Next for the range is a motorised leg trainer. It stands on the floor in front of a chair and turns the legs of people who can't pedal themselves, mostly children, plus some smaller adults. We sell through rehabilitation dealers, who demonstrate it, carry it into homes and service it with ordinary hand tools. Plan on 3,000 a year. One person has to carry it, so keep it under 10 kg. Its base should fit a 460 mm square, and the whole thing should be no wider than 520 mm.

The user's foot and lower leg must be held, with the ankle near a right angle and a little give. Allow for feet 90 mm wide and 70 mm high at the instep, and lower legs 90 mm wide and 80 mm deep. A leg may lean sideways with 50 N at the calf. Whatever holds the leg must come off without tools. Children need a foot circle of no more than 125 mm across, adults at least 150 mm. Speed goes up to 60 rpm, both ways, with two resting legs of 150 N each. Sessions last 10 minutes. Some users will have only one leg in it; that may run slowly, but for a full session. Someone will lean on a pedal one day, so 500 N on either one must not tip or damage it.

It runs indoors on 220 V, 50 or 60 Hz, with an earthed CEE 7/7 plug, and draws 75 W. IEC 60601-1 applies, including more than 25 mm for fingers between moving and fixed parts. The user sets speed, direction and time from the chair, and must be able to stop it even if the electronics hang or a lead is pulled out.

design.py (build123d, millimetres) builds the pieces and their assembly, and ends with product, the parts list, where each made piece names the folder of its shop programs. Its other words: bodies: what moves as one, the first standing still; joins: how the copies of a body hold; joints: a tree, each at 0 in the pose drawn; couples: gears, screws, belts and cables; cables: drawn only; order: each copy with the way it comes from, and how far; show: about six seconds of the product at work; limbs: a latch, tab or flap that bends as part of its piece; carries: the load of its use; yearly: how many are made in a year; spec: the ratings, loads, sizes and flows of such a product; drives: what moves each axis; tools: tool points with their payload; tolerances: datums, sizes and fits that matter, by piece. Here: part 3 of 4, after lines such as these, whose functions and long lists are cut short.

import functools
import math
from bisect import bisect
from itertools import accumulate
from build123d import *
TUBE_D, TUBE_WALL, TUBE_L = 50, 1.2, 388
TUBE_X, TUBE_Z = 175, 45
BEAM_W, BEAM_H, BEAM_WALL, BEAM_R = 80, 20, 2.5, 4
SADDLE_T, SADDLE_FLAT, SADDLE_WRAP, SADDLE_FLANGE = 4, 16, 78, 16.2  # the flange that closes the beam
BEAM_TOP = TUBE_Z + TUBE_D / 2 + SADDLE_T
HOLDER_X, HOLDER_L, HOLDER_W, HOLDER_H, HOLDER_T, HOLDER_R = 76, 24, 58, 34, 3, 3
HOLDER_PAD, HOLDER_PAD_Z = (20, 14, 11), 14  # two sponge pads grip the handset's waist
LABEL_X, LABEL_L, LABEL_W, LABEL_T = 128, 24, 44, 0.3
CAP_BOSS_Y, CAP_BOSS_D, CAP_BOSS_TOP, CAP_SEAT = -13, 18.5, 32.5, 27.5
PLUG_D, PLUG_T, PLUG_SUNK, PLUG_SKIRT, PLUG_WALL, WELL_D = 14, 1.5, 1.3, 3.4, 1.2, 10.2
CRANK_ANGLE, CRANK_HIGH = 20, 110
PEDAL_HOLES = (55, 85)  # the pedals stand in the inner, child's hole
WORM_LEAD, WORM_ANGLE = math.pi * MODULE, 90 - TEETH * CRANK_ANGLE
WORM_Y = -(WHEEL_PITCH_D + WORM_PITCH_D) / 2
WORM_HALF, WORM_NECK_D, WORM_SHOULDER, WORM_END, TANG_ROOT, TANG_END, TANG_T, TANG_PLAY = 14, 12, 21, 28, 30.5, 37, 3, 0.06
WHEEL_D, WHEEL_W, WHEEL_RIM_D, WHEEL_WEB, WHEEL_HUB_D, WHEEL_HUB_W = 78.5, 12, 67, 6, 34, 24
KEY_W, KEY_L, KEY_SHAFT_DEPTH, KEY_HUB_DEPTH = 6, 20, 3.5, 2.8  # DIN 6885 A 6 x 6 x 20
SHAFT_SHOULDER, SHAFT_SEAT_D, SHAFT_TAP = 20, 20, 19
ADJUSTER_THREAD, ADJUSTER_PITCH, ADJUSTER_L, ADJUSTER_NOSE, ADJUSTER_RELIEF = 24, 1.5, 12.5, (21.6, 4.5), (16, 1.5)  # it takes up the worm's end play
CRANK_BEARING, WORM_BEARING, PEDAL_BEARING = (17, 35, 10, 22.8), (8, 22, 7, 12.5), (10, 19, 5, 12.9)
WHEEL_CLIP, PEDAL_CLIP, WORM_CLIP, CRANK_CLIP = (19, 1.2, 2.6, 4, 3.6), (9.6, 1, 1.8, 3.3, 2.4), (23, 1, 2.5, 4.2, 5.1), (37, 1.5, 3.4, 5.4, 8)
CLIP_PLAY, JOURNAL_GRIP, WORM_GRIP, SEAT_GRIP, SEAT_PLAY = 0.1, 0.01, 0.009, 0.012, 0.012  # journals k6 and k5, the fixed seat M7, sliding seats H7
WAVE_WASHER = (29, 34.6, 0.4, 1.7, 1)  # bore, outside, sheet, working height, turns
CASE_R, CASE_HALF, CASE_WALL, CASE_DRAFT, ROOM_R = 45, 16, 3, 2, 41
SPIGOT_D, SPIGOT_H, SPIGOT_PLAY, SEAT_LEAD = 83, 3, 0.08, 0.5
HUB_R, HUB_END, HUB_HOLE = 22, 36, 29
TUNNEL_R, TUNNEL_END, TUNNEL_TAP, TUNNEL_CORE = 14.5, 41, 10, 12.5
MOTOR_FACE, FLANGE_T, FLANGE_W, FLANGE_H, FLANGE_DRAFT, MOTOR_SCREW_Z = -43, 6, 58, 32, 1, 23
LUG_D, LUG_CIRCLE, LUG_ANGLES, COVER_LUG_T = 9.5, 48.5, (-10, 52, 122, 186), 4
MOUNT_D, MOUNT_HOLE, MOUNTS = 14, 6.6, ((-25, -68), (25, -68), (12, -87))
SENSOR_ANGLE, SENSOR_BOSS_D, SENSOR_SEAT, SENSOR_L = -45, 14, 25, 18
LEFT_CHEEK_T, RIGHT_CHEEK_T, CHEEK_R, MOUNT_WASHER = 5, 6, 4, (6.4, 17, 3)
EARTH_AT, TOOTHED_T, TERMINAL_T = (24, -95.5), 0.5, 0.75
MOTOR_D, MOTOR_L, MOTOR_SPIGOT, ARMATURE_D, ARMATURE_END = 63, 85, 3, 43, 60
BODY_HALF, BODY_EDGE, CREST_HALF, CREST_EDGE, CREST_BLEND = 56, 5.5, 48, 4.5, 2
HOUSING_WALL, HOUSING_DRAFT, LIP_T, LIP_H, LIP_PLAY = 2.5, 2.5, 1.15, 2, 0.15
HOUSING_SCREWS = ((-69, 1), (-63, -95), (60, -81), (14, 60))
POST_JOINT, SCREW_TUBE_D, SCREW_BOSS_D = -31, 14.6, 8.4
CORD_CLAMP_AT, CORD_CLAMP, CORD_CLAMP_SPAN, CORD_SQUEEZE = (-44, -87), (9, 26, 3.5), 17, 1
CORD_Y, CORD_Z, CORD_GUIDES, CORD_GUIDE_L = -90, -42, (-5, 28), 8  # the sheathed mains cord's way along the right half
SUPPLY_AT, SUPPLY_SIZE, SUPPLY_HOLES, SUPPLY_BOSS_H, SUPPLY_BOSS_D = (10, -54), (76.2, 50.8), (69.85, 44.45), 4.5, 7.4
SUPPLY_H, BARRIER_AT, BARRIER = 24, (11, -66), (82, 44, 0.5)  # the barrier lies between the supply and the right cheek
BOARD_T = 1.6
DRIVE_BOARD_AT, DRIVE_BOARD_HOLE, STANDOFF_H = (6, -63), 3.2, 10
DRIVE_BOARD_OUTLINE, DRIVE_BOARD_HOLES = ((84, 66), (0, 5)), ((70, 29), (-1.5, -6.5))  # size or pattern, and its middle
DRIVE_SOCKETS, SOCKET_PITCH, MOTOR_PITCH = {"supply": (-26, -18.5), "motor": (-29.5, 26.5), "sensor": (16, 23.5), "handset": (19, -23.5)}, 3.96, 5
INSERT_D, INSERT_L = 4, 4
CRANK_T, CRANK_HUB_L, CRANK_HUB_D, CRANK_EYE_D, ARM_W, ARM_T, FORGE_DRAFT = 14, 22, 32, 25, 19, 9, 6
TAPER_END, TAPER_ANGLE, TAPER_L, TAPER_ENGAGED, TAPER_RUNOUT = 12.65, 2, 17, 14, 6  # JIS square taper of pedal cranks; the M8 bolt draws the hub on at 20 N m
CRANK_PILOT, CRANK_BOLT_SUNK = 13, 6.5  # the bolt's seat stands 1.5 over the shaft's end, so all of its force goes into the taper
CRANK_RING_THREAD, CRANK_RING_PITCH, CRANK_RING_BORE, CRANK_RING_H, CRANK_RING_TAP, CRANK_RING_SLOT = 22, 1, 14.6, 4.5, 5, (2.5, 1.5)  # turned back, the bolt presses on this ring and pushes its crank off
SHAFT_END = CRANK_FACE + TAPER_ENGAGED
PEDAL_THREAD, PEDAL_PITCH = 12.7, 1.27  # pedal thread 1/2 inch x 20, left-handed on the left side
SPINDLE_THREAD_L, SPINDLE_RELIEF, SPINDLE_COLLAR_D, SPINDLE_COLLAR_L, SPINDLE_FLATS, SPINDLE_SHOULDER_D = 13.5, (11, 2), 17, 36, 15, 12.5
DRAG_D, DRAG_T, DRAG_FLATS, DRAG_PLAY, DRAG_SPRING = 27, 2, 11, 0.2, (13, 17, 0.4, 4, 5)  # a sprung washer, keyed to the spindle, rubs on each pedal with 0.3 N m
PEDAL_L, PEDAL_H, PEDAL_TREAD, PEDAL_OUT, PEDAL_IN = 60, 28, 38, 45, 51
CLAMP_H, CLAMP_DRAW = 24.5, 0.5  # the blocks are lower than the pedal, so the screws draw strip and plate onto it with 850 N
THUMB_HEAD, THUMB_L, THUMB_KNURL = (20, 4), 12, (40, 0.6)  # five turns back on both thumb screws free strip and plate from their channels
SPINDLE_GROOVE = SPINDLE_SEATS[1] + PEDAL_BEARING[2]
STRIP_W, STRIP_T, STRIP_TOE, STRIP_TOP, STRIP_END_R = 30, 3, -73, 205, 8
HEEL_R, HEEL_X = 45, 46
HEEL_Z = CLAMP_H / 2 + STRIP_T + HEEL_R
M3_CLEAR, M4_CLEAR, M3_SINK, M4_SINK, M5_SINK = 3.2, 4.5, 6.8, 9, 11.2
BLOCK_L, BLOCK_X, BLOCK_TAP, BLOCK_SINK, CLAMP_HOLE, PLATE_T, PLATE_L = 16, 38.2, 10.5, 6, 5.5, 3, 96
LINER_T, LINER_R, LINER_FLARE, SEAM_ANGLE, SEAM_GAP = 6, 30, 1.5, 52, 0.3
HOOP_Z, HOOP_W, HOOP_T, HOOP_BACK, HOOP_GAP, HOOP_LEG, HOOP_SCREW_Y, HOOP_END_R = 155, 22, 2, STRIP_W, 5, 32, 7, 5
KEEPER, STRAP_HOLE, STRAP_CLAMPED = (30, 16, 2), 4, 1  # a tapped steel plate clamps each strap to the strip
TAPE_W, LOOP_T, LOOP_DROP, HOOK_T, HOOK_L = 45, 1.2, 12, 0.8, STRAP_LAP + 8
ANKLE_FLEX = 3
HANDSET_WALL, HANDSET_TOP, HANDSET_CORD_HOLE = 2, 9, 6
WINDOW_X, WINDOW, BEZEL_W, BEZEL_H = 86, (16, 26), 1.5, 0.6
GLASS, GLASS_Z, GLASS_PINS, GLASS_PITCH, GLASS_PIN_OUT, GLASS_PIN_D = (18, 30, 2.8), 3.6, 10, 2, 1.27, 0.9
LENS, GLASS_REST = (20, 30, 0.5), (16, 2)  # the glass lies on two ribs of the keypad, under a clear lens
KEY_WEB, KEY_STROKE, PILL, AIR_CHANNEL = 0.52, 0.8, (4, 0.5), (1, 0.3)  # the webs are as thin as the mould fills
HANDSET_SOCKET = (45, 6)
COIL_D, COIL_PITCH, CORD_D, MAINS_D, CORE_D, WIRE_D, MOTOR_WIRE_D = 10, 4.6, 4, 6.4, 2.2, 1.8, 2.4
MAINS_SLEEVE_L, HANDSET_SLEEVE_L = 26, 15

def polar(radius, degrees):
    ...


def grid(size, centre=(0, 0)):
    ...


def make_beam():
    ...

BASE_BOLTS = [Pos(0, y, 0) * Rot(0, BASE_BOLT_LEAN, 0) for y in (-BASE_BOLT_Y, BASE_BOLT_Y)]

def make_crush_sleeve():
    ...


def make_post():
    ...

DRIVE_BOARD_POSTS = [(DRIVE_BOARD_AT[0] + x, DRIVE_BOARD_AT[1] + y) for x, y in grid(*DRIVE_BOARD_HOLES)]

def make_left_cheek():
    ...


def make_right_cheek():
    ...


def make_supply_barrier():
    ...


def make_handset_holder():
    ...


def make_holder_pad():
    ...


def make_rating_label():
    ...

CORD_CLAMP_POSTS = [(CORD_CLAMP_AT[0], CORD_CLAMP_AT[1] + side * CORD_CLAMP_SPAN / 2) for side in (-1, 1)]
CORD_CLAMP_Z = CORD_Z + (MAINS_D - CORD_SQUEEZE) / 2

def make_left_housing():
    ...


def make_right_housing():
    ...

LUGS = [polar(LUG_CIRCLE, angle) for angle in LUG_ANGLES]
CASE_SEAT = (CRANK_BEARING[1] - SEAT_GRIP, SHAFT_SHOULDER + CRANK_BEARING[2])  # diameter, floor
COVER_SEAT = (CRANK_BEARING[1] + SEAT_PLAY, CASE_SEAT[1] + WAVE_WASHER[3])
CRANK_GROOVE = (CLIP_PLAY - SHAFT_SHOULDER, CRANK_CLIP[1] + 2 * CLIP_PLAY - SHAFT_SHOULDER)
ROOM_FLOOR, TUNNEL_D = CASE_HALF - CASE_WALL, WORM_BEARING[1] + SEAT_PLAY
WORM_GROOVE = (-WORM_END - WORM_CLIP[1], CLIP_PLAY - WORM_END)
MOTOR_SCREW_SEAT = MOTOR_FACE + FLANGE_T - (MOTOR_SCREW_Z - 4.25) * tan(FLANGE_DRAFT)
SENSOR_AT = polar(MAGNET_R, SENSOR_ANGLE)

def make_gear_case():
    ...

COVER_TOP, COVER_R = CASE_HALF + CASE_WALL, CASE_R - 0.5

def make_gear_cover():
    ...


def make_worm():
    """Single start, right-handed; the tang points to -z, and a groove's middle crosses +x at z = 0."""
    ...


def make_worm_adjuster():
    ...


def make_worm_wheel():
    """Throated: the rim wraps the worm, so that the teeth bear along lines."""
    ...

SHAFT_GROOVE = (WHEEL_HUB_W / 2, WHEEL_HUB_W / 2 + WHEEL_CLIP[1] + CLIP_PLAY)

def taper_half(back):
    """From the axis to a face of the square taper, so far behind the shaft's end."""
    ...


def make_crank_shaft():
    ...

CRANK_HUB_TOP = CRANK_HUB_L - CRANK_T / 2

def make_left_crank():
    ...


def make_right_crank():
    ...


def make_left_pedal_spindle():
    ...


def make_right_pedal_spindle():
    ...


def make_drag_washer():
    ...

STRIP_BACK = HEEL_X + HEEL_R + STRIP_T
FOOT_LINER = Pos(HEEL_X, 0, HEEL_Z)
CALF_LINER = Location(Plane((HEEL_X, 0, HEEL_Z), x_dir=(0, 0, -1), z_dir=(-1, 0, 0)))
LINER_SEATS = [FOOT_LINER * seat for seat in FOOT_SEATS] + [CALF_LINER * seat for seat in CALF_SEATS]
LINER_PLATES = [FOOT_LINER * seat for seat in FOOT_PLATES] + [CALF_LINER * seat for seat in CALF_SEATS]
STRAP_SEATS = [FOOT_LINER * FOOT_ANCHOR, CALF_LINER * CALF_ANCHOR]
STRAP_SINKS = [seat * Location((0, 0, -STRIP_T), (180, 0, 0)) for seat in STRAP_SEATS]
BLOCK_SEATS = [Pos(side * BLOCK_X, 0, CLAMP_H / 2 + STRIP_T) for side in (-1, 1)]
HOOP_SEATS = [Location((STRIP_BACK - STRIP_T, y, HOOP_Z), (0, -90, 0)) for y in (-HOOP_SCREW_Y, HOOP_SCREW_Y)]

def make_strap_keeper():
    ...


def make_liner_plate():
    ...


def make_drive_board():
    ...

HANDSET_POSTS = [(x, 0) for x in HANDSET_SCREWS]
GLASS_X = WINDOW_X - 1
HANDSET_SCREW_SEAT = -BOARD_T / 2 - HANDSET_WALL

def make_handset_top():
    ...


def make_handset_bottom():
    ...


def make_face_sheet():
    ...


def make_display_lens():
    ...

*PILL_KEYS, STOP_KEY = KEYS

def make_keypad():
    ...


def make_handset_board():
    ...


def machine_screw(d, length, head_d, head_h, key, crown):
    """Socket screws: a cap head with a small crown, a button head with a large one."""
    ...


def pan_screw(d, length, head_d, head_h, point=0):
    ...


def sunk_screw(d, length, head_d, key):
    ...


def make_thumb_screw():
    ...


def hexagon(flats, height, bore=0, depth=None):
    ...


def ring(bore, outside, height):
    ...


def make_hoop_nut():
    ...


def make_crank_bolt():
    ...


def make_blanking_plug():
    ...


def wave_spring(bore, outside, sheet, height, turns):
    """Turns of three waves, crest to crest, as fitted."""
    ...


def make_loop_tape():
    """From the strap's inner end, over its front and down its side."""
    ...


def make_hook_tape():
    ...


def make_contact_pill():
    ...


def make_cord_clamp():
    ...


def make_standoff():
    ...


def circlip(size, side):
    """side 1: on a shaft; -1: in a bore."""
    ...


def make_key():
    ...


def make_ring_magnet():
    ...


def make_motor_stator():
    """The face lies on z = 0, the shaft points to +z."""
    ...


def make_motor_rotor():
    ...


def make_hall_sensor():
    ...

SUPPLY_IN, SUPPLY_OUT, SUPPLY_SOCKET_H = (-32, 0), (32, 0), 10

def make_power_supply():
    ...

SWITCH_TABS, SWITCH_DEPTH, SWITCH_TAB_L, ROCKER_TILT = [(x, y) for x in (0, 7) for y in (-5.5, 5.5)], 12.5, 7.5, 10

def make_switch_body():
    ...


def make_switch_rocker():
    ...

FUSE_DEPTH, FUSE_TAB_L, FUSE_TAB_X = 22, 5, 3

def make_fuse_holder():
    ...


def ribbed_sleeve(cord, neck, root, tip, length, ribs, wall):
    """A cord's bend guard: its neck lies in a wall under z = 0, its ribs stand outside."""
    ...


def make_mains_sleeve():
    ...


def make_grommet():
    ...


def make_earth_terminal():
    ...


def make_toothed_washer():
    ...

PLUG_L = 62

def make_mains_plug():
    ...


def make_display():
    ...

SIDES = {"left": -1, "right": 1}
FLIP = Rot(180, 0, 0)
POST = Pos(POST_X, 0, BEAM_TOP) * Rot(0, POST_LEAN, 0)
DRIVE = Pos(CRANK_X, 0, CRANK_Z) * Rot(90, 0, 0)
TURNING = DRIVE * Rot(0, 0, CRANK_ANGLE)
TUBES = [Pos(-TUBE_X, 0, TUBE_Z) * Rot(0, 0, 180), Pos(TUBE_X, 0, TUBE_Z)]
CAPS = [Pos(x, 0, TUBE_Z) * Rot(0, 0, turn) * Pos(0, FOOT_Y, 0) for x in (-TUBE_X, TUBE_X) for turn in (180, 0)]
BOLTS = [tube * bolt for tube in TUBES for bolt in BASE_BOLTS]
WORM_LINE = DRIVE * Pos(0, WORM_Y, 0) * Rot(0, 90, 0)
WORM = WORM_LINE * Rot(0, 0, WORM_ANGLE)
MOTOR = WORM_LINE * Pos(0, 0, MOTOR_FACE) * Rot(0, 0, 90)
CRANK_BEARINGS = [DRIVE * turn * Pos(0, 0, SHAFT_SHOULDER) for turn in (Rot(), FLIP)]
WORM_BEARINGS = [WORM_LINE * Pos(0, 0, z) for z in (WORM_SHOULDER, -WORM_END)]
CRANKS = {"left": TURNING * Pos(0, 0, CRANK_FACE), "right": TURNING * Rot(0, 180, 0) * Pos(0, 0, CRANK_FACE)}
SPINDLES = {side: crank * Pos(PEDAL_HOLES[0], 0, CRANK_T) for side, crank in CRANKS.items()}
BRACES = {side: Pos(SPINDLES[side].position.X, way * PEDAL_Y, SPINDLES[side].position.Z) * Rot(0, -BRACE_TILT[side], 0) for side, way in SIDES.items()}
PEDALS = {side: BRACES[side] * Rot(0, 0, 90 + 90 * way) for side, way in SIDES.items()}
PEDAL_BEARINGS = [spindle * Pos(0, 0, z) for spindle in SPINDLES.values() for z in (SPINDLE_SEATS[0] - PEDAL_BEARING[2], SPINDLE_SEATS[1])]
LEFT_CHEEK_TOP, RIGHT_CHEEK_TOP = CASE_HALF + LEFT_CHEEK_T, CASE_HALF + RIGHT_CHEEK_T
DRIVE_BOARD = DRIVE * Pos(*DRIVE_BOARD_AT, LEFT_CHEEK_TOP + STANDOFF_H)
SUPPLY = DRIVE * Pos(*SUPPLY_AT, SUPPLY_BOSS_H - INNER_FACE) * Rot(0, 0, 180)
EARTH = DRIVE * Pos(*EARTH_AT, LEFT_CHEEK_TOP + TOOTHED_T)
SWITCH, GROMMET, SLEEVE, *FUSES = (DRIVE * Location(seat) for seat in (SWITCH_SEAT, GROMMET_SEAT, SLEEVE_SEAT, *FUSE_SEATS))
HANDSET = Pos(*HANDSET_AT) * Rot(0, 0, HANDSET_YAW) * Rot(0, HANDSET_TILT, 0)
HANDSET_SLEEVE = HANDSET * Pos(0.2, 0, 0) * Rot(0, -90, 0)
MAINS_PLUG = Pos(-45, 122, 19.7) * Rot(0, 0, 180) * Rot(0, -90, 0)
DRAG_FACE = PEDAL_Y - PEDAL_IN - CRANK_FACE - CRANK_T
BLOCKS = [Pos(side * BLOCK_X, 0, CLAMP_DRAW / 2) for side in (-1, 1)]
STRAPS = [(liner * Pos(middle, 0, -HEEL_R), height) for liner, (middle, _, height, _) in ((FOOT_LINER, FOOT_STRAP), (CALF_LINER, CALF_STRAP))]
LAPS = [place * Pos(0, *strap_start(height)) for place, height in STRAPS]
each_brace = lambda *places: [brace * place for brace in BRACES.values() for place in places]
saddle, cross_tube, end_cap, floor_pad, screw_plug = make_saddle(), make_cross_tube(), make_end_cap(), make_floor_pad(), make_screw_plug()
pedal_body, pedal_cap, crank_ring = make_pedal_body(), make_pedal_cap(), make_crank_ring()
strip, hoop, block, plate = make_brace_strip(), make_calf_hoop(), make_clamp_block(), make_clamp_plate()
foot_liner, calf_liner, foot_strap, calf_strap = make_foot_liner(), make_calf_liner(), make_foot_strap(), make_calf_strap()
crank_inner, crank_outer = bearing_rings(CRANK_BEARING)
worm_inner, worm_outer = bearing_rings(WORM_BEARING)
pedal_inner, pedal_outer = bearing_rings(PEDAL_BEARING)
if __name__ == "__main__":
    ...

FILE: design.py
    crush_sleeve, holder_pad, liner_plate, hoop_nut, standoff = make_crush_sleeve(), make_holder_pad(), make_liner_plate(), make_hoop_nut(), make_standoff()
    base_screw, base_nut, crank_bolt, mount_washer, insert = machine_screw(8, 65, 13, 8, 6, 0.8), hexagon(13, 6.8, 8), make_crank_bolt(), ring(*MOUNT_WASHER), ring(3, INSERT_D, -INSERT_L)
    cover_screw, motor_screw, mount_screw = machine_screw(4, 12, 7, 4, 3, 0.4), machine_screw(5, 12, 8.5, 5, 4, 0.5), machine_screw(6, 45, 10.5, 3.3, 4, 2.7)
    clamp_screw, block_screw, hoop_screw = make_thumb_screw(), sunk_screw(5, 12, M5_SINK, 3), sunk_screw(4, 10, 8.96, 2.5)
    cap_screw, housing_screw, handset_screw = pan_screw(4.2, 13, 8, 3.4, 3.4), pan_screw(4.2, 16, 8, 3.4, 3.4), pan_screw(2.2, 9.5, 4.2, 1.8, 1.8)
    m3_screw, wheel_clip, pedal_clip = pan_screw(3, 6, 5.6, 2.4), circlip(WHEEL_CLIP, 1), circlip(PEDAL_CLIP, 1)
    keeper, strap_screw, loop_tape, hook_tape = make_strap_keeper(), sunk_screw(3, 6, 6.72, 2), make_loop_tape(), make_hook_tape()
    drag_washer, drag_spring, blanking_plug, fuse_holder, pill = make_drag_washer(), wave_spring(*DRAG_SPRING), make_blanking_plug(), make_fuse_holder(), make_contact_pill()
    assembly = Compound(children=[
        Pos(0, 0, BEAM_TOP - BEAM_H / 2) * make_beam(),  # Beam-1
        *[tube * saddle for tube in TUBES],  # Saddle
        POST * make_post(),  # Post-1
        DRIVE * Pos(0, 0, CASE_HALF) * make_left_cheek(),  # Left cheek-1
        DRIVE * Pos(0, 0, -RIGHT_CHEEK_TOP) * make_right_cheek(),  # Right cheek-1
        Pos(HOLDER_X, 0, BEAM_TOP) * make_handset_holder(),  # Handset holder-1
        *[Pos(HOLDER_X, side * (HOLDER_W / 2 - HOLDER_T), BEAM_TOP + HOLDER_PAD_Z) * Rot(90 * side, 0, 0) * holder_pad for side in (-1, 1)],  # Holder pad
        Pos(LABEL_X, 0, BEAM_TOP) * make_rating_label(),  # Rating label-1
        *[tube * cross_tube for tube in TUBES],  # Cross tube
        *[bolt * Pos(0, 0, -TUBE_D / 2) * crush_sleeve for bolt in BOLTS],  # Crush sleeve
        *[bolt * Pos(0, 0, TUBE_D / 2 + SADDLE_T) * base_screw for bolt in BOLTS],  # Base screw
        *[bolt * FLIP * Pos(0, 0, TUBE_D / 2) * base_nut for bolt in BOLTS],  # Base nut
        *[cap * end_cap for cap in CAPS],  # End cap
        *[cap * Pos(0, CAP_BOSS_Y, CAP_SEAT) * cap_screw for cap in CAPS],  # Cap screw
        *[cap * Pos(0, CAP_BOSS_Y, CAP_BOSS_TOP - PLUG_SUNK) * screw_plug for cap in CAPS],  # Cap plug
        *[cap * Pos(0, 0, -TUBE_Z) * floor_pad for cap in CAPS],  # Floor pad
        DRIVE * make_gear_case(),  # Gear case-1
        DRIVE * make_gear_cover(),  # Gear cover-1
        *[DRIVE * Pos(*lug, CASE_HALF + COVER_LUG_T) * cover_screw for lug in LUGS],  # Cover screw
        *[DRIVE * Pos(*mount, LEFT_CHEEK_TOP) * mount_washer for mount in MOUNTS],  # Mounting washer
        *[DRIVE * Pos(*mount, LEFT_CHEEK_TOP + MOUNT_WASHER[2]) * mount_screw for mount in MOUNTS],  # Mounting screw
        *[seat * crank_outer for seat in CRANK_BEARINGS],  # Crank bearing outer ring
        *[seat * crank_inner for seat in CRANK_BEARINGS],  # Crank bearing inner ring
        DRIVE * Pos(0, 0, CRANK_GROOVE[0] + CLIP_PLAY) * circlip(CRANK_CLIP, -1),  # Crank circlip-1
        DRIVE * Pos(0, 0, CASE_SEAT[1]) * wave_spring(*WAVE_WASHER),  # Wave washer-1
        TURNING * make_crank_shaft(),  # Crank shaft-1
        TURNING * Pos(SHAFT_SEAT_D / 2 - KEY_SHAFT_DEPTH, 0, 0) * Rot(0, 90, 0) * make_key(),  # Wheel key-1
        TURNING * make_worm_wheel(),  # Worm wheel-1
        *[TURNING * turn * Pos(0, 0, SHAFT_GROOVE[0]) * wheel_clip for turn in (Rot(), FLIP)],  # Wheel circlip
        TURNING * Pos(0, 0, WHEEL_WEB / 2) * make_ring_magnet(),  # Ring magnet-1
        WORM * make_worm(),  # Worm-1
        *[seat * worm_outer for seat in WORM_BEARINGS],  # Worm bearing outer ring
        *[seat * worm_inner for seat in WORM_BEARINGS],  # Worm bearing inner ring
        WORM_LINE * Pos(0, 0, WORM_GROOVE[0]) * circlip(WORM_CLIP, -1),  # Worm circlip-1
        WORM_LINE * Pos(0, 0, WORM_END) * make_worm_adjuster(),  # Worm adjuster-1
        MOTOR * make_motor_stator(),  # Motor stator-1
        WORM * Pos(0, 0, MOTOR_FACE) * make_motor_rotor(),  # Motor rotor-1
        *[MOTOR * Pos(0, side * MOTOR_SCREW_Z, MOTOR_SCREW_SEAT - MOTOR_FACE) * motor_screw for side in (-1, 1)],  # Motor screw
        DRIVE * Pos(*SENSOR_AT, SENSOR_SEAT) * make_hall_sensor(),  # Hall sensor-1

        *[DRIVE * Pos(*post, LEFT_CHEEK_TOP) * standoff for post in DRIVE_BOARD_POSTS],  # Standoff
        DRIVE_BOARD * make_drive_board(),  # Drive board-1
        *[DRIVE_BOARD * Pos(*hole, BOARD_T) * m3_screw for hole in grid(*DRIVE_BOARD_HOLES)],  # Board screw
        EARTH * Pos(0, 0, -TOOTHED_T) * make_toothed_washer(),  # Toothed washer-1
        EARTH * make_earth_terminal(),  # Earth terminal-1
        EARTH * Pos(0, 0, TERMINAL_T) * machine_screw(4, 6, 7.6, 2.2, 2.5, 1.8),  # Earth screw-1
        DRIVE * make_left_housing(),  # Left housing-1
        DRIVE * make_right_housing(),  # Right housing-1
        *[DRIVE * Pos(*post, POST_JOINT + HOUSING_WALL) * housing_screw for post in HOUSING_SCREWS],  # Housing screw
        *[DRIVE * Pos(*post, BODY_HALF - PLUG_SUNK) * screw_plug for post in HOUSING_SCREWS],  # Housing plug
        *[SUPPLY * Pos(*hole) * insert for hole in grid(SUPPLY_HOLES)],  # Supply insert
        SUPPLY * make_power_supply(),  # Power supply-1
        *[SUPPLY * Pos(*hole, BOARD_T) * m3_screw for hole in grid(SUPPLY_HOLES)],  # Supply screw
        DRIVE * Pos(*BARRIER_AT, -RIGHT_CHEEK_TOP - BARRIER[2]) * make_supply_barrier(),  # Supply barrier-1
        SWITCH * make_switch_body(),  # Mains switch body-1
        SWITCH * Pos(0, 0, 1) * Rot(0, -ROCKER_TILT, 0) * make_switch_rocker(),  # Mains switch rocker-1
        *[place * fuse_holder for place in FUSES],  # Fuse holder
        GROMMET * make_grommet(),  # Cord grommet-1
        SLEEVE * make_mains_sleeve(),  # Mains sleeve-1
        DRIVE * Pos(*CORD_CLAMP_AT, CORD_CLAMP_Z) * make_cord_clamp(),  # Cord clamp-1
        *[DRIVE * Pos(*post, CORD_CLAMP_Z + CORD_CLAMP[2]) * cap_screw for post in CORD_CLAMP_POSTS],  # Cord clamp screw
        MAINS_PLUG * make_mains_plug(),  # Mains plug-1
        CRANKS["left"] * Pos(0, 0, CRANK_T / 2) * make_left_crank(),  # Left crank-1
        CRANKS["right"] * Pos(0, 0, CRANK_T / 2) * make_right_crank(),  # Right crank-1
        *[place * Pos(0, 0, CRANK_HUB_L - CRANK_BOLT_SUNK) * crank_bolt for place in CRANKS.values()],  # Crank bolt
        *[place * Pos(0, 0, CRANK_HUB_L - CRANK_RING_H) * crank_ring for place in CRANKS.values()],  # Crank ring
        *[place * Pos(PEDAL_HOLES[1], 0, 0) * blanking_plug for place in CRANKS.values()],  # Crank plug
        SPINDLES["left"] * make_left_pedal_spindle(),  # Left pedal spindle-1
        SPINDLES["right"] * make_right_pedal_spindle(),  # Right pedal spindle-1
        *[place * Pos(0, 0, SPINDLE_COLLAR_L) * drag_spring for place in SPINDLES.values()],  # Drag spring
        *[place * Pos(0, 0, DRAG_FACE - DRAG_T) * drag_washer for place in SPINDLES.values()],  # Drag washer
        *[seat * pedal_inner for seat in PEDAL_BEARINGS],  # Pedal bearing inner ring
        *[seat * pedal_outer for seat in PEDAL_BEARINGS],  # Pedal bearing outer ring
        *[place * Pos(0, 0, SPINDLE_GROOVE + CLIP_PLAY) * pedal_clip for place in SPINDLES.values()],  # Pedal circlip
        *[place * pedal_body for place in PEDALS.values()],  # Pedal body
        *[place * Pos(0, PLUG_SUNK - PEDAL_OUT, 0) * Rot(90, 0, 0) * pedal_cap for place in PEDALS.values()],  # Pedal cap
        *[place * strip for place in each_brace(Pos())],  # Brace strip
        *[place * block for place in each_brace(*BLOCKS)],  # Clamp block
        *[place * block_screw for place in each_brace(*BLOCK_SEATS)],  # Block screw
        *[place * plate for place in each_brace(Pos(0, 0, -CLAMP_H / 2 - PLATE_T))],  # Clamp plate
        *[place * FLIP * Pos(0, 0, CLAMP_H / 2 + PLATE_T) * clamp_screw for place in each_brace(Pos(-BLOCK_X, 0, 0), Pos(BLOCK_X, 0, 0))],  # Clamp screw
        *[place * hoop for place in each_brace(Pos(STRIP_BACK, 0, HOOP_Z))],  # Calf hoop
        *[place * hoop_screw for place in each_brace(*HOOP_SEATS)],  # Hoop screw
        *[place * FLIP * Pos(0, 0, STRIP_T + HOOP_T) * hoop_nut for place in each_brace(*HOOP_SEATS)],  # Hoop nut
        *[place * foot_liner for place in each_brace(FOOT_LINER)],  # Foot liner
        *[place * calf_liner for place in each_brace(CALF_LINER)],  # Calf liner
        *[place * liner_plate for place in each_brace(*LINER_PLATES)],  # Liner plate
        *[place * FLIP * Pos(0, 0, STRIP_T) * m3_screw for place in each_brace(*LINER_SEATS)],  # Liner screw
        *[place * foot_strap for place in each_brace(STRAPS[0][0])],  # Foot strap
        *[place * calf_strap for place in each_brace(STRAPS[1][0])],  # Calf strap
        *[place * loop_tape for place in each_brace(*LAPS)],  # Loop tape
        *[place * Pos(0, 0, LOOP_T) * hook_tape for place in each_brace(*LAPS)],  # Hook tape
        *[place * Pos(0, 0, STRAP_CLAMPED) * keeper for place in each_brace(*STRAP_SEATS)],  # Strap keeper
        *[place * strap_screw for place in each_brace(*STRAP_SINKS)],  # Strap screw
        HANDSET * make_handset_top(),  # Handset top-1
        HANDSET * make_handset_bottom(),  # Handset bottom-1
        HANDSET * Pos(0, 0, HANDSET_TOP) * make_face_sheet(),  # Face sheet-1
        HANDSET * Pos(0, 0, BOARD_T / 2) * make_keypad(),  # Keypad-1
        *[HANDSET * Pos(*key, BOARD_T / 2 + KEY_STROKE) * pill for key in PILL_KEYS],  # Contact pill
        HANDSET * Pos(WINDOW_X, 0, HANDSET_TOP - HANDSET_WALL - LENS[2]) * make_display_lens(),  # Display lens-1
        HANDSET * Pos(0, 0, -BOARD_T / 2) * make_handset_board(),  # Handset board-1
        HANDSET * Pos(GLASS_X, 0, GLASS_Z) * make_display(),  # Display-1
        *[HANDSET * Pos(*post, HANDSET_SCREW_SEAT) * FLIP * handset_screw for post in HANDSET_POSTS],  # Handset screw
        HANDSET_SLEEVE * ribbed_sleeve(CORD_D, HANDSET_CORD_HOLE, 8.5, 7, HANDSET_SLEEVE_L, 5, 3),  # Handset sleeve-1
    ])

BLACK, WHITE, YELLOW = "#1c1c1e paint", "#ececee paint", "#f0b428 plastic"
STEEL, FRAME_STEEL = "mild steel S235", "structural steel S355"


def made(name, material, finish, folder=None, **more):
    return name, {"folder": folder or name.lower().replace(" ", "_"), "material": material, "finish": finish, **more}


def bought(name, what, material=None, finish=None, grams=None, **more):
    return name, {"bought": what, **{key: value for key, value in dict(material=material, finish=finish, grams=grams).items() if value}, **more}


def thread(male, d, pitch, start, end):
    return {"male": male, "d": d, "pitch": pitch, "from": list(start), "to": list(end)}


MOTOR_NAME = "brushed DC motor 63 x 85, 24 V 60 W, 3600 rpm, 0.16 N m, 0.6 N m peak, with thermal protector and suppression capacitors"
SWITCH_NAME = "snap-in mains rocker switch, 2-pole, 250 V 6 A, for a 19.2 x 22 cut-out"
PIECES = dict([
    *[made(name, FRAME_STEEL, BLACK) for name in ("Beam", "Saddle")],
    *[made(name, STEEL, BLACK) for name in ("Post", "Left cheek", "Right cheek", "Handset holder", "Cross tube", "Crush sleeve")],
    made("Holder pad", "foam", "black foam"),
    made("Rating label", "PET", "white plastic"),
    made("Supply barrier", "PET", "white plastic"),
    made("End cap", "PP", YELLOW),
    made("Floor pad", "rubber", "black rubber"),
    made("Cap plug", "TPE", "#e6e6e4 plastic", "screw_plug"),
    made("Housing plug", "TPE", YELLOW, "screw_plug"),
    made("Left housing", "ABS V0", YELLOW),
    made("Right housing", "ABS V0", YELLOW),
    made("Gear case", "aluminium A380", "aluminium", threads=[thread(False, ADJUSTER_THREAD, ADJUSTER_PITCH, (TUNNEL_END, WORM_Y, 0), (TUNNEL_END - TUNNEL_TAP, WORM_Y, 0))]),
    made("Gear cover", "aluminium A380", "aluminium"),
    made("Worm", "case-hardening steel 16MnCr5", "bright steel"),
    made("Worm adjuster", "free-cutting steel 11SMnPb30", "zinc steel", threads=[thread(True, ADJUSTER_THREAD, ADJUSTER_PITCH, (0, 0, ADJUSTER_NOSE[1]), (0, 0, ADJUSTER_L))]),
    made("Crank shaft", "steel C45", "blackened steel"),
    *[made(name, "steel C45", BLACK, threads=[thread(False, CRANK_RING_THREAD, CRANK_RING_PITCH, (0, 0, CRANK_HUB_TOP), (0, 0, CRANK_HUB_TOP - CRANK_RING_TAP)),
                                              *(thread(False, PEDAL_THREAD, PEDAL_PITCH, (x, 0, -CRANK_T / 2), (x, 0, CRANK_T / 2)) for x in PEDAL_HOLES)])
      for name in ("Left crank", "Right crank")],
    made("Crank ring", "free-cutting steel 11SMnPb30", "zinc steel", threads=[thread(True, CRANK_RING_THREAD, CRANK_RING_PITCH, (0, 0, 0), (0, 0, CRANK_RING_H))]),
    *[made(name, "alloy steel 42CrMo4", "blackened steel", threads=[thread(True, PEDAL_THREAD, PEDAL_PITCH, (0, 0, -SPINDLE_RELIEF[1]), (0, 0, -SPINDLE_THREAD_L))])
      for name in ("Left pedal spindle", "Right pedal spindle")],
    made("Pedal body", "PP-GF30", "black plastic"),
    made("Pedal cap", "TPE", "black plastic"),
    made("Drag washer", "stainless steel 304", "stainless steel"),
    *[made(name, "spring steel", WHITE) for name in ("Brace strip", "Calf hoop")],
    made("Clamp plate", STEEL, WHITE),
    *[made(name, "stainless steel 304", "stainless steel") for name in ("Strap keeper", "Liner plate")],
    made("Clamp block", "aluminium 6061-T6", WHITE),
    *[made(name, "foam", "#e4e4e4 foam") for name in ("Foot liner", "Calf liner")],
    *[made(name, "fabric", "#dcdce8 fabric") for name in ("Foot strap", "Calf strap")],
    made("Handset top", "ABS", YELLOW),
    made("Handset bottom", "ABS", YELLOW),
    made("Face sheet", "PET", "#8a8d86 plastic"),
    made("Display lens", "PC", "clear"),
    made("Keypad", "silicone", "#44569a rubber"),
    made("Drive board", "FR4", "green"),
    made("Handset board", "FR4", "green"),
    # Base, cover, motor, mounting, block, liner and strap screws, the crank rings and the worm's adjuster go in with medium thread lock, which is not drawn
    # So do the pedal spindles, at 35 N m onto the cranks' bare faces, as the machine also runs backward
    bought("Base screw", "ISO4762 M8x65", finish="blackened steel"),
    bought("Base nut", "ISO4032 M8", finish="blackened steel"),
    *[bought(name, "TAPPING 4.2x13") for name in ("Cap screw", "Cord clamp screw")],
    bought("Housing screw", "TAPPING 4.2x16"),
    bought("Supply insert", "INSERT M3x4"),
    bought("Supply screw", "ISO7045 M3x6"),
    bought("Handset screw", "TAPPING 2.2x9.5"),
    bought("Cover screw", "ISO4762 M4x12"),
    bought("Motor screw", "ISO4762 M5x12"),
    bought("Mounting screw", "ISO7380 M6x45"),
    bought("Mounting washer", "thick washer DIN 7349 6.4 x 17 x 3", "steel", "zinc steel", 4.6),
    bought("Clamp screw", "knurled thumb screw M5 x 12, low, head 20 x 4", "stainless steel 303", "stainless steel", 11, threads=[thread(True, 5, 0.8, (0, 0, 0), (0, 0, -THUMB_L))]),
    bought("Block screw", "ISO10642 M5x12"),
    bought("Liner screw", "ISO7045 M3x6"),
    bought("Strap screw", "ISO10642 M3x6"),
    bought("Loop tape", "sew-on loop tape, 45 wide", "fabric", "#dcdce8 fabric", 1.7),
    bought("Hook tape", "sew-on hook tape, 45 wide", "fabric", "#dcdce8 fabric", 1.6),
    bought("Hoop screw", "ISO10642 M4x10"),
    bought("Hoop nut", "ISO10511 M4"),
    bought("Earth screw", "ISO7380 M4x6"),
    bought("Board screw", "ISO7045 M3x6"),
    *[bought(f"{use} bearing {ring} ring", f"BEARING {number}") for use, number in (("Crank", 6003), ("Pedal", 6800)) for ring in ("inner", "outer")],
    *[bought(f"Worm bearing {ring} ring", "angular-contact ball bearing 708, 8 x 22 x 7, 25 degrees, for 1.2 kN of static thrust", "steel", "bright steel", grams)
      for ring, grams in (("inner", 3), ("outer", 9))],
    bought("Ring magnet", "encoder ring magnet 66 x 54 x 3, bonded ferrite, 60 poles on one face", "ferrite", "dark grey plastic", 12),
    bought("Worm wheel", "throated worm wheel, module 1.25, 60 teeth, for a right-hand single-start worm of 17, bore 20 H7 with keyway, hub 24 long, CuSn12", "phosphor bronze", "bronze", 360),
    bought("Wave washer", "wave spring washer for bearing 6202, 34.6 x 29 x 0.4, 60 N", "spring steel", "spring steel", 0.9, flexible=True),
    bought("Drag spring", "crest-to-crest wave spring 17 x 13, 5 turns of 0.4, free length 5.4, 90 N at 4", "stainless spring steel 301", "stainless steel", 1.5, flexible=True),
    bought("Wheel key", "parallel key DIN6885 A 6 x 6 x 20, steel C45", "steel C45", "bright steel", 5.3),
    bought("Wheel circlip", "shaft circlip DIN 471 20 x 1.2, groove 19 x 1.3", "spring steel", "blackened spring steel", 1.3),
    bought("Pedal circlip", "shaft circlip DIN 471 10 x 1, groove 9.6 x 1.1", "spring steel", "blackened spring steel", 0.4),
    bought("Worm circlip", "bore circlip DIN 472 22 x 1, groove 23 x 1.1", "spring steel", "blackened spring steel", 1),
    bought("Crank circlip", "bore circlip DIN 472 35 x 1.5, groove 37 x 1.6", "spring steel", "blackened spring steel", 3.5),
    bought("Crank bolt", "flanged button head screw ISO 7380-2 M8 x 16, class 10.9, with thread lock", "steel, class 10.9", "zinc steel", 11, threads=[thread(True, 8, 1.25, (0, 0, 0), (0, 0, -16))]),
    bought("Crank plug", "soft push-in blanking plug for a 1/2 inch thread, 14 long", "TPE", "black rubber", 1.7),
    bought("Standoff", "hexagon standoff M3 x 10, male and female, brass", "brass", "nickel", 2,
           threads=[thread(True, 3, 0.5, (0, 0, 0), (0, 0, -6)), thread(False, 3, 0.5, (0, 0, STANDOFF_H), (0, 0, STANDOFF_H - 6))]),
    bought("Motor stator", MOTOR_NAME, "steel", "zinc steel", 680, threads=[thread(False, 5, 0.8, (0, side * MOTOR_SCREW_Z, 0), (0, side * MOTOR_SCREW_Z, -8)) for side in (-1, 1)]),
    bought("Motor rotor", MOTOR_NAME, "steel", "copper", 420),
    bought("Hall sensor", "Hall latch sensor M8 x 1, 5 V 5 mA, open collector, with lead and plug", "brass", "nickel", 9, threads=[thread(True, 8, 1, (0, 0, 0), (0, 0, -SENSOR_L))]),
    bought("Power supply", "open frame medical power supply 230 V to 24 V, 2.7 A (5.4 A peak), 65 W, 76 x 51 x 24", "FR4", "#2f6b3c plastic", 110),
    bought("Mains switch body", SWITCH_NAME, "pa66", "black plastic", 4.9),
    bought("Mains switch rocker", SWITCH_NAME, "pa66", "black plastic", 1.6),
    bought("Fuse holder", "snap-in panel fuse holder 5 x 20 with flats, and fuse T 1.6 A 250 V", "pbt", "black plastic", 5),
    bought("Cord clamp", "cord clamp bar for a cord of 6 to 8, holes 17 apart", "pa66", "white plastic", 0.8),
    bought("Earth terminal", "insulated ring tongue for an M4 earth screw, 0.75 mm2", "copper, tinned", "tin", 0.6),
    bought("Toothed washer", "toothed lock washer DIN 6798 A 4.3", "spring steel", "zinc steel", 0.1),
    bought("Cord grommet", "cord grip grommet for a 7 mm hole, cord 4, 2.5 mm panel", "rubber", "#dfe1e4 rubber", 0.4),
    bought("Mains sleeve", "strain relief sleeve for a 10 mm hole with flats, moulded on cord 6.4", "TPE", "#c9cacb rubber", 2),
    bought("Handset sleeve", "strain relief sleeve for a 6 mm hole, cord 4", "TPE", "#dfe1e4 rubber", 0.7),
    bought("Mains plug", "moulded earthed mains plug CEE 7/7, 250 V 10 A, on its cord 3 x 0.75 mm2", "pvc", "#c9cacb plastic", 140),
    bought("Contact pill", "conductive carbon pill 4 x 0.5", "silicone", "black rubber", 0.01),
    bought("Display", "reflective segment display 30 x 18, 4 commons and 6 segments, 5 V", "glass", "#8b8790 plastic", 3.8),
])


def copies(name, *numbers):
    return [f"{name}-{n}" for n in numbers]


def every(name, count):
    return copies(name, *range(1, count + 1))


def spot(place, x=0, y=0, z=0):
    return [round(v, 3) for v in (place * Pos(x, y, z)).position]


def heading(place, x, y, z):
    return [round(v, 5) for v in (place * Pos(x, y, z)).position - place.position]


# ---------------------------------------------------------------- links and joins

NUMBERED = list(enumerate(SIDES, 1))
pair = lambda name, n: copies(name, 2 * n - 1, 2 * n)
handed = lambda name, n: f"{list(SIDES)[n - 1].title()} {name}-1"
strap_fittings = lambda k: [f"{name}-{k}" for name in ("Loop tape", "Hook tape", "Strap keeper", "Strap screw")]
calf = lambda n: [*(f"{name}-{n}" for name in ("Calf liner", "Calf hoop", "Calf strap")), *pair("Hoop screw", n), *pair("Hoop nut", n), *pair("Liner screw", 2 * n), *pair("Liner plate", 2 * n),
                  *strap_fittings(2 * n)]
BODIES = {
    "frame": ["Beam-1"],
    "crank": ["Crank shaft-1", "Wheel key-1", "Worm wheel-1", "Ring magnet-1", *every("Pedal bearing inner ring", 4),
              *(copy for name in ("Wheel circlip", "Crank bearing inner ring", "Crank bolt", "Crank ring", "Crank plug", "Drag spring", "Drag washer", "Pedal circlip") for copy in every(name, 2)),
              *(handed(name, n) for name in ("crank", "pedal spindle") for n, _ in NUMBERED)],
    "worm": ["Worm-1", "Motor rotor-1", *every("Worm bearing inner ring", 2)],
    "rocker": ["Mains switch rocker-1"],
}
for n, side in NUMBERED:
    BODIES[f"{side} pedal"] = [*(f"{name}-{n}" for name in ("Pedal body", "Pedal cap", "Brace strip", "Clamp plate", "Foot liner", "Foot strap")),
                               *(copy for name in ("Pedal bearing outer ring", "Clamp block", "Block screw", "Clamp screw") for copy in pair(name, n)),
                               *pair("Liner screw", 2 * n - 1), *pair("Liner plate", 2 * n - 1), *strap_fittings(2 * n - 1), *calf(n)]

JOINS = [
    # Fillet welds of 4 round the post on top of the beam, and of 3 round its stub underneath and elsewhere, whose beads are not drawn
    *[[copy, "Beam-1", "weld"] for copy in ("Saddle-1", "Saddle-2", "Post-1", "Handset holder-1")],
    *[[copy, "Post-1", "weld"] for copy in ("Left cheek-1", "Right cheek-1")],  # on a gauge 0.2 wider than the gear case, and drawn shut by its screws
    *[[copy, f"Cross tube-{n}", "weld"] for n in (1, 2) for copy in pair("Crush sleeve", n)],
    ["Rating label-1", "Beam-1", "glue"],
    ["Supply barrier-1", "Right cheek-1", "glue"],
    *[[copy, "Handset holder-1", "glue"] for copy in every("Holder pad", 2)],
    *[[f"{name}-{n}", f"End cap-{n}", "press"] for name in ("Floor pad", "Cap plug") for n in range(1, 5)],
    *[[copy, "Left housing-1", "press"] for copy in every("Housing plug", 4)],
    *[[copy, "Right housing-1", "press"] for copy in every("Supply insert", 4)],  # set in hot
    ["Crank bearing outer ring-2", "Gear case-1", "press"],
    *[[copy, "Crank shaft-1", "press"] for copy in every("Crank bearing inner ring", 2)],
    *[[copy, "Worm-1", "press"] for copy in every("Worm bearing inner ring", 2)],
    *[[copy, "Crank shaft-1", "snap"] for copy in every("Wheel circlip", 2)],
    *[[copy, "Gear case-1", "snap"] for copy in ("Worm circlip-1", "Crank circlip-1")],
    ["Ring magnet-1", "Worm wheel-1", "glue"],
    *[join for n, _ in NUMBERED for join in (
        *([copy, f"Pedal body-{n}", "press"] for copy in (f"Pedal cap-{n}", *pair("Pedal bearing outer ring", n))),
        *([copy, handed("pedal spindle", n), "glue"] for copy in pair("Pedal bearing inner ring", n)),
        [f"Crank plug-{n}", handed("crank", n), "press"],
        [f"Pedal circlip-{n}", handed("pedal spindle", n), "snap"],
        *([copy, f"{part} liner-{n}", "glue"] for k, part in enumerate(("Foot", "Calf"), 2 * n - 1) for copy in pair("Liner plate", k)),
        *([f"{tape} tape-{k}", f"{part} strap-{n}", "sew"] for k, part in enumerate(("Foot", "Calf"), 2 * n - 1) for tape in ("Loop", "Hook")))],
    *[[copy, "Handset top-1", "glue"] for copy in ("Face sheet-1", "Display lens-1")],
    *[[copy, "Keypad-1", "glue"] for copy in every("Contact pill", len(PILL_KEYS))],
    ["Display-1", "Handset board-1", "solder"],
]

UP, DOWN, LEFT, RIGHT, NOSE, SEAT = [0, 0, 1], [0, 0, -1], [0, -1, 0], [0, 1, 0], [-1, 0, 0], [1, 0, 0]
JOINTS = [
    {"name": "crank", "type": "hinge", "on": "frame", "moves": "crank", "at": spot(DRIVE), "axis": LEFT},
    {"name": "worm", "type": "hinge", "on": "frame", "moves": "worm", "at": spot(WORM_LINE), "axis": SEAT},
    # The drag washers keep the empty braces standing. A brace is longer than its pedal is high, so it clears the floor upside down only with its crank up.
    # The rating label says to take an unused brace off, which needs no tool: with its thumb screws slackened it slides off the pedal's end, and plate and screws stay on it.
    *[{"name": f"{side} pedal", "type": "hinge", "on": "crank", "moves": f"{side} pedal", "at": spot(BRACES[side]), "axis": LEFT, "holds_by": [f"Drag washer-{n}", f"Pedal body-{n}"],
       "after": {"crank": CRANK_HIGH - CRANK_ANGLE - 90 * (1 + SIDES[side])}} for n, side in NUMBERED],
    {"name": "mains switch", "type": "hinge", "on": "frame", "moves": "rocker", "at": spot(SWITCH, z=1), "axis": heading(SWITCH, 0, 1, 0), "range": [0, 2 * ROCKER_TILT],
     "holds_by": ["Mains switch rocker-1", "Mains switch body-1"]},
]
# The ankles have no pivot: the leg bends the strip, and the slit between the liners opens and closes.
ANKLE_X, ANKLE_Z = polar(HEEL_R + STRIP_T / 2, SEAM_ANGLE - 90)
ANKLES = [{"name": f"{side} ankle", "of": f"Brace strip-{n}", "box": [[HEEL_X, -STRIP_W, round(HEEL_Z + ANKLE_Z, 2)], [STRIP_BACK + 1, STRIP_W, STRIP_TOP + 1]],
           "at": spot(BRACES[side] * FOOT_LINER, ANKLE_X, 0, ANKLE_Z), "axis": LEFT, "range": [-ANKLE_FLEX, ANKLE_FLEX], "with": calf(n)} for n, side in NUMBERED]


# ---------------------------------------------------------------- order of assembly

def put(what, way=None, travel=40, **more):
    return {"put": [what] if isinstance(what, str) else list(what), **({"from": way, "travel": travel} if way else {}), **more}


def rings(use, n):
    return [f"{use} bearing {ring} ring-{n}" for ring in ("outer", "inner")]


def foot_steps(n):
    ends = list(zip((2 * n - 1, 2 * n), (LEFT, RIGHT)))
    return [put(f"Cross tube-{n}"), put(pair("Crush sleeve", n), heading(TUBES[n - 1] * BASE_BOLTS[0], 0, 0, -1), 55), *[put(f"End cap-{k}", way, 45) for k, way in ends],
            put(pair("Cap screw", n), UP, 25), put(pair("Cap plug", n), UP, 10), put(pair("Floor pad", n), DOWN, 15)]


def pedal_steps(n, outward, inward):
    return [put(f"Pedal body-{n}"), put(rings("Pedal", 2 * n - 1), inward, 15), put(rings("Pedal", 2 * n), outward, 25),
            {"group": f"spindle {n}", "steps": [put(handed("pedal spindle", n)), put(f"Drag spring-{n}", outward, 110), put(f"Drag washer-{n}", outward, 110)]}, put(f"@spindle {n}", inward, 110),
            put(f"Pedal circlip-{n}", outward, 15), put(f"Pedal cap-{n}", outward, 12)]


def brace_steps(n, place):
    toward_leg = [heading(place * seat, 0, 0, 1) for seat in LINER_SEATS]
    back = heading(place, 1, 0, 0)
    steps = [put(f"Brace strip-{n}"), put(f"Calf hoop-{n}", back, 100), put(pair("Hoop screw", n), toward_leg[2], 15), put(pair("Hoop nut", n), back, 10),
             put(pair("Clamp block", n), heading(place, 0, 0, -1), 10), put(pair("Block screw", n), toward_leg[0], 15)]
    for k, (part, way) in enumerate((("Foot", toward_leg[0]), ("Calf", toward_leg[2])), 2 * n - 1):  # each strap is screwed down open, and closed over its liner
        behind = [-v for v in way]
        steps += [put(f"{part} strap-{n}", in_place="threaded"), put(f"Loop tape-{k}", in_place="threaded"), put(f"Hook tape-{k}", in_place="threaded"),
                  put(f"Strap keeper-{k}", way, 10), put(f"Strap screw-{k}", behind, 10),
                  {"group": f"{part} pad {n}", "steps": [put(f"{part} liner-{n}"), put(pair("Liner plate", k), behind, 10)]}, put(f"@{part} pad {n}", way, 110)]
    return steps + [put(f"Liner screw-{k}", [-v for v in way], 10) for k, way in enumerate(toward_leg, 4 * n - 3)]


HANDSET_UP, HANDSET_DOWN = heading(HANDSET, 0, 0, 1), heading(HANDSET, 0, 0, -1)
ORDER = [
    put("Beam-1"), put("Saddle-1", NOSE), put("Saddle-2", SEAT), put("Post-1", heading(POST, 0, 0, 1), 45), put("Left cheek-1", LEFT), put("Right cheek-1", RIGHT), put("Handset holder-1", UP), put("Rating label-1", UP, 10),
    put("Holder pad-1", RIGHT, 10), put("Holder pad-2", LEFT, 10),
    *[step for n, tube in enumerate(TUBES, 1) for step in (
        {"group": f"foot {n}", "steps": foot_steps(n)}, put(f"@foot {n}", DOWN, 70),
        put(pair("Base screw", n), heading(tube * BASE_BOLTS[0], 0, 0, 1), 70), put(pair("Base nut", n), heading(tube * BASE_BOLTS[0], 0, 0, -1), 12))],
    {"group": "shaft", "steps": [put("Crank shaft-1"), put("Wheel key-1", heading(TURNING, 1, 0, 0), 12), put("Wheel circlip-2", RIGHT, 90), put("Worm wheel-1", LEFT, 110),
                                 put("Wheel circlip-1", LEFT, 90), put("Ring magnet-1", LEFT, 95), put(rings("Crank", 1), LEFT, 85)]},
    {"group": "worm shaft", "steps": [put("Worm-1"), put(rings("Worm", 2), NOSE, 20)]},
    {"group": "gear unit", "steps": [  # packed with grease, and its cover set on sealant; neither is drawn
        # Each bearing is pressed by its tight ring, or backed there through the open end of its bore.
        put("Gear case-1"), put(rings("Crank", 2), LEFT, 55), put("Crank circlip-1", LEFT, 45), put("@shaft", LEFT, 120), put("Wave washer-1", LEFT, 75), put("Gear cover-1", LEFT, 90),
        put(every("Cover screw", 4), LEFT, 20), put("@worm shaft", NOSE, 80, lead=round(WORM_LEAD, 4), at=spot(WORM_LINE)), put("Worm circlip-1", NOSE, 20),
        put(rings("Worm", 1), SEAT, 25), put("Worm adjuster-1", SEAT, 20),
        put(["Motor stator-1", "Motor rotor-1"], NOSE, 20), put(every("Motor screw", 2), SEAT, 15), put("Hall sensor-1", LEFT, 25)]},
    put("@gear unit", UP, 70), put(every("Mounting washer", 3), LEFT, 10), put(every("Mounting screw", 3), LEFT, 50), put("Supply barrier-1", RIGHT, 10),
    put(every("Standoff", 4), LEFT, 15), put("Drive board-1", LEFT), put(every("Board screw", 4), LEFT, 12),
    {"group": "right half", "steps": [  # all of the mains wiring is made and inspected in this open half; only the earth and 24 V leads are joined later, on the open left side
        put("Right housing-1"), put(every("Supply insert", 4), LEFT, 10), put("Power supply-1", LEFT, 50), put(every("Supply screw", 4), LEFT, 30),
        put(["Mains switch body-1", "Mains switch rocker-1"], LEFT, 25), put([*every("Fuse holder", 2), "Mains sleeve-1"], LEFT, 12),
        put("Cord clamp-1", LEFT, 45), put(every("Cord clamp screw", 2), LEFT, 45)]},
    put("@right half", RIGHT, 115), put("Toothed washer-1", LEFT, 10), put("Earth terminal-1", LEFT, 10), put("Earth screw-1", LEFT, 12), put("Cord grommet-1", LEFT, 12),
    put("Left housing-1", LEFT, 135), put(every("Housing screw", 4), LEFT, 105), put(every("Housing plug", 4), LEFT, 10),
    *[step for (n, side), outward, inward in zip(NUMBERED, (LEFT, RIGHT), (RIGHT, LEFT)) for step in (
        put(handed("crank", n), outward, 20), put(f"Crank bolt-{n}", outward, 25), put(f"Crank ring-{n}", outward, 10), put(f"Crank plug-{n}", outward, 22),
        {"group": f"{side} pedal", "steps": pedal_steps(n, outward, inward)}, put(f"@{side} pedal", outward, 20),
        {"group": f"{side} brace", "steps": brace_steps(n, BRACES[side])}, put(f"@{side} brace", heading(BRACES[side], 0, 0, 1), 32),
        *(put(what, heading(BRACES[side], 0, 0, -1), 20) for what in (f"Clamp plate-{n}", pair("Clamp screw", n))))],
    {"group": "keys", "steps": [put("Keypad-1"), put(every("Contact pill", len(PILL_KEYS)), HANDSET_DOWN, 5)]},
    {"group": "panel", "steps": [put("Handset board-1"), put("@keys", HANDSET_UP, 15), put("Display-1", HANDSET_UP, 15)]},
    {"group": "handset", "steps": [put("Handset top-1"), put("Face sheet-1", HANDSET_UP, 10), put("Display lens-1", HANDSET_DOWN, 12), put("@panel", HANDSET_DOWN, 20),
                                   put("Handset sleeve-1", HANDSET_DOWN, 10), put("Handset bottom-1", HANDSET_DOWN, 20), put(every("Handset screw", 3), HANDSET_DOWN, 25)]},
    put("@handset", UP), put("Mains plug-1", RIGHT),  # plug, sleeves and grommet are moulded on their cords and come with them
]


# ---------------------------------------------------------------- cables

def cable(diameter, finish, points):
    """Each point's direction lies midway between those of the legs before and after it."""
    spots = [Vector(*point) for point in points]
    legs = [(b - a).normalized() for a, b in zip(spots, spots[1:])]
    ways = [legs[0], *((a + b).normalized() for a, b in zip(legs, legs[1:])), legs[-1]]
    return {"d": diameter, "finish": finish, "through": [["frame", [round(v, 2) for v in at], [round(v, 3) for v in way]] for at, way in zip(spots, ways)]}


def inside(*points):
    return [spot(DRIVE, *point) for point in points]


def coiled(axis_points):
    """Four points a turn round a curved axis."""
    axis = Edge.make_spline([Vector(*point) for point in axis_points])
    count = 4 * round(axis.length / COIL_PITCH)
    frames = [(axis @ (k / count), axis % (k / count)) for k in range(count + 1)]
    return [Plane(at, x_dir=way.cross(Vector(UP)), z_dir=way).from_local_coords(polar(COIL_D / 2, 90 * k - 90)) for k, (at, way) in enumerate(frames)]


def board_pin(socket, dx=0, dy=0, up=1):
    x, y = DRIVE_SOCKETS[socket]
    return spot(DRIVE_BOARD, x + dx, y + dy, BOARD_T + up)


supply_pin = lambda socket, y: spot(SUPPLY, socket[0], y * SOCKET_PITCH / 2, BOARD_T + SUPPLY_SOCKET_H)
switch_tab = lambda k, aside=0: spot(SWITCH, SWITCH_TABS[k][0], SWITCH_TABS[k][1] + aside, 2.5 - SWITCH_DEPTH - SWITCH_TAB_L)
fuse_tab = lambda k, end, aside: spot(FUSES[k], end * FUSE_TAB_X, aside, 1.5 - FUSE_DEPTH - FUSE_TAB_L)
CORD_RUN = [spot(SLEEVE, z=-8), *inside((-103, -85, -8), (-91, -82, -22), (-77, -83, -36), (-60, -85, CORD_Z), (*CORD_CLAMP_AT, CORD_Z), *((x, CORD_Y, CORD_Z) for x in (*CORD_GUIDES, 38)))]
COIL_AXIS = [(194, 0, 81), (216, 0, 62), (241, 0, 42), (263, 0, 25), (285, -6, 11), (300, -22, 7.1), (302, -45, 7.1), (296, -65, 7.1), (282, -75, 7.1)]

# Electrics
# Mains 220 V, 0.6 A: the cord is clamped and keeps its sheath as far as the tail; live and neutral each pass a fuse and a pole of the switch to the supply;
# earth goes to its own screw in the left cheek.
# 24 V, 2.7 A (5.4 A peak): from the supply to J1 of the drive board, on 0.75 mm2.
# Motor, 2.5 A (11 A peak): from J2, on 1.5 mm2. Relay K1 runs it forward and K2 backward; released, they part it from 24 V and brake it through R18 with 8.7 A at the most.
# MOSFET Q1 sets its speed, and shunt R4 reports its current to controller U3, which limits it to the effort set, and slows down to keep the supply at 2.7 A.
# When a leg's weight runs the crank ahead, U3 holds it back through Q6 and R19.
# 5 V, 60 mA: regulator U2 on the drive board; it feeds both controllers, the buzzer and the sensor.
# Hall sensor: J3, three cores, to an input of U3 with a pull-up. Its 60 edges a turn hold the speed and count the turns.
# The first turn is slow. If the crank meets a spasm or an obstacle, U3 stops it within two edges and backs it off.
# Handset: J4, six cores (5 V, ground, two serial lines, run, start). The run loop leads from 5 V through the normally closed stop switch to latch U4:
# the stop key, a failed contact or a break in either of its cores clears the latch, which only the start key sets again. U3 also stops if the handset falls silent.
# A cleared latch releases both relays through Q5 and shuts Q1 off through gate U1, whatever the controllers do; either alone stops the motor.
# Heat: a session ends after 15 minutes; U3 pauses it when the rms current passes the motor's rating, thermistor R12 ends it at 50 C of inside air, and the motor has its own protector.
# The inner leads end in keyed plugs and insulated push-on terminals, which are not drawn
CABLES = [
    cable(MAINS_D, "#c9cacb rubber", [spot(MAINS_PLUG, z=PLUG_L), spot(MAINS_PLUG, z=PLUG_L + 12), (66, 140, 8), (58, 180, 3.3), (10, 186, 3.3), (-70, 165, 3.3), (-100, 105, 3.3),
                                      (-120, 70, 3.3), (-143, 84, 3.3), (-140, 150, 3.3), (-136, 212, 3.3), (-116, 232, 4), (-102, 205, 16), (-112, 130, 44), (-112, 62, 74), (-98, 20, 98),
                                      spot(SLEEVE, z=MAINS_SLEEVE_L + 6), spot(SLEEVE, z=MAINS_SLEEVE_L), *CORD_RUN]),
    cable(CORE_D, "brown plastic", [CORD_RUN[-1], *inside((56, -90, -41), (70, -84, -39), (70, -72, -30), (62, -69, -17)), fuse_tab(0, -1, -9), fuse_tab(0, -1, -1.5)]),
    cable(CORE_D, "blue plastic", [CORD_RUN[-1], *inside((57, -92, -44), (74, -84, -43), (72, -64, -35), (60, -54, -19)), fuse_tab(1, -1, -9), fuse_tab(1, -1, -1.5)]),
    cable(CORE_D, "#9ab82a plastic", [CORD_RUN[-1], *inside((47, -93, -38), (51, -96, -26), (51, -97, 4), (51, -96, 18), (47, -95.5, 24)), spot(EARTH, 16.2, 0, 2.15)]),
    cable(CORE_D, "brown plastic", [fuse_tab(0, 1, 1.5), fuse_tab(0, 1, 9), *inside((59, -52, 18), (59, -38, 20)), switch_tab(1, 9), switch_tab(1, 2.4)]),
    cable(CORE_D, "blue plastic", [fuse_tab(1, 1, -1.5), fuse_tab(1, 1, -12), *inside((57.5, -38, -21)), switch_tab(0, -9), switch_tab(0, -2.4)]),
    cable(CORE_D, "brown plastic", [switch_tab(3), *inside((51, -23, 2), (48, -26, -9), (46, -35, -22), (43, -48, -28)), supply_pin(SUPPLY_IN, 1)]),
    cable(CORE_D, "blue plastic", [switch_tab(2, -2.4), switch_tab(2, -10), *inside((53, -28, -25), (47, -40, -30), (43, -48, -32)), supply_pin(SUPPLY_IN, -1)]),
    *[cable(WIRE_D, colour, [supply_pin(SUPPLY_OUT, pole), *inside((-25, -57 - pole, -30), (-33, -63 - pole, -28), (-39, -71 - pole, -21), (-40, -75 - pole, -8), (-40, -76 - pole, 12),
                                                                    (-41, -88 - pole, 27), (-34, -100 - pole, 33), (-23 + 2 * pole, -100 - pole, 35)),
                             board_pin("supply", pole * SOCKET_PITCH / 2, -12, 3), board_pin("supply", pole * SOCKET_PITCH / 2)]) for pole, colour in ((1, "red plastic"), (-1, "black plastic"))],
    *[cable(MOTOR_WIRE_D, colour, [*inside((-117, WORM_Y + 2 * pole, MOTOR_D / 2), (-108, WORM_Y + 2 * pole, 37), (-75, -41 + 2 * pole, 38)),
                                   board_pin("motor", -20, pole * MOTOR_PITCH / 2, 3), board_pin("motor", 0, pole * MOTOR_PITCH / 2)]) for pole, colour in ((1, "red plastic"), (-1, "black plastic"))],
    cable(CORE_D, "grey plastic", [*inside((*SENSOR_AT, SENSOR_SEAT + 7), (21.5, -23, 42), (22, -31, 47), (22, -39, 42)), board_pin("sensor")]),
    cable(CORD_D, "#dfe1e4 rubber", [
        board_pin("handset"), *inside((29, -88, 44), (42, -92, 47), (56, -93, 38), (60, -93, 22), (54, -92, 8), (45, -90, 1)), spot(GROMMET, z=-7), spot(GROMMET, z=5), (100, 0, 103), (114, 0, 84), (141, 0, 77.5), (168, 0, 79),
        (184, 0, 86), *coiled(COIL_AXIS), (258, -96, 2.1), (231, -115, 2.1), (208, -112, 2.1), (203, -70, 5), (211, -41, 24), spot(HANDSET, -HANDSET_SLEEVE_L - 12), spot(HANDSET, -HANDSET_SLEEVE_L),
        spot(HANDSET, 4), spot(HANDSET, 14, 3, -2.5), spot(HANDSET, 25, 7, -4), spot(HANDSET, *HANDSET_SOCKET, -3)]),
]


def feature(at, **limits):
    return {"at": list(at), **limits}


TOLERANCES = {
    "Gear case": {"general": "ISO 2768-mK", "datums": [[0, CASE_R - 2, CASE_HALF], [0, SPIGOT_D / 2, CASE_HALF - 1]], "features": [
        feature((0, SPIGOT_D / 2, CASE_HALF - 1), size="H7"), feature((0, CASE_SEAT[0] / 2, 2 - CASE_SEAT[1]), size="JS7", position=0.04, ra=1.6),
        feature((0, HUB_HOLE / 2 + 1, -CASE_SEAT[1]), place=0.05), feature((0, CRANK_CLIP[0] / 2 - 0.5, CRANK_GROOVE[1]), place=0.1),
        feature((WORM_END - 2, WORM_Y - TUNNEL_D / 2, 0), size="JS7", position=0.06, ra=1.6)]},
    "Gear cover": {"general": "ISO 2768-mK", "datums": [[0, COVER_R - 1.5, CASE_HALF], [0, (SPIGOT_D - SPIGOT_PLAY) / 2, CASE_HALF - 1]], "features": [
        feature((0, (SPIGOT_D - SPIGOT_PLAY) / 2, CASE_HALF - 1), size="h7"), feature((0, COVER_SEAT[0] / 2, COVER_SEAT[1] - 4), size="JS7", position=0.04, ra=1.6),
        feature((0, HUB_HOLE / 2 + 1, COVER_SEAT[1]), place=0.1)]},
    "Crank shaft": {"general": "ISO 2768-mK", "features": [
        *(feature((*polar(taper_half(TAPER_ENGAGED / 2), angle), end * (SHAFT_END - TAPER_ENGAGED / 2)), place=0.02) for angle in range(0, 360, 90) for end in (-1, 1)),
        *(feature((0, CRANK_BEARING[0] / 2 + 0.5, end * SHAFT_SHOULDER), place=0.05) for end in (-1, 1))]},
    "Worm": {"general": "ISO 2768-mK", "features": [feature((0, side * TANG_T / 2, 2 - TANG_END), place=0.012) for side in (-1, 1)]},
}
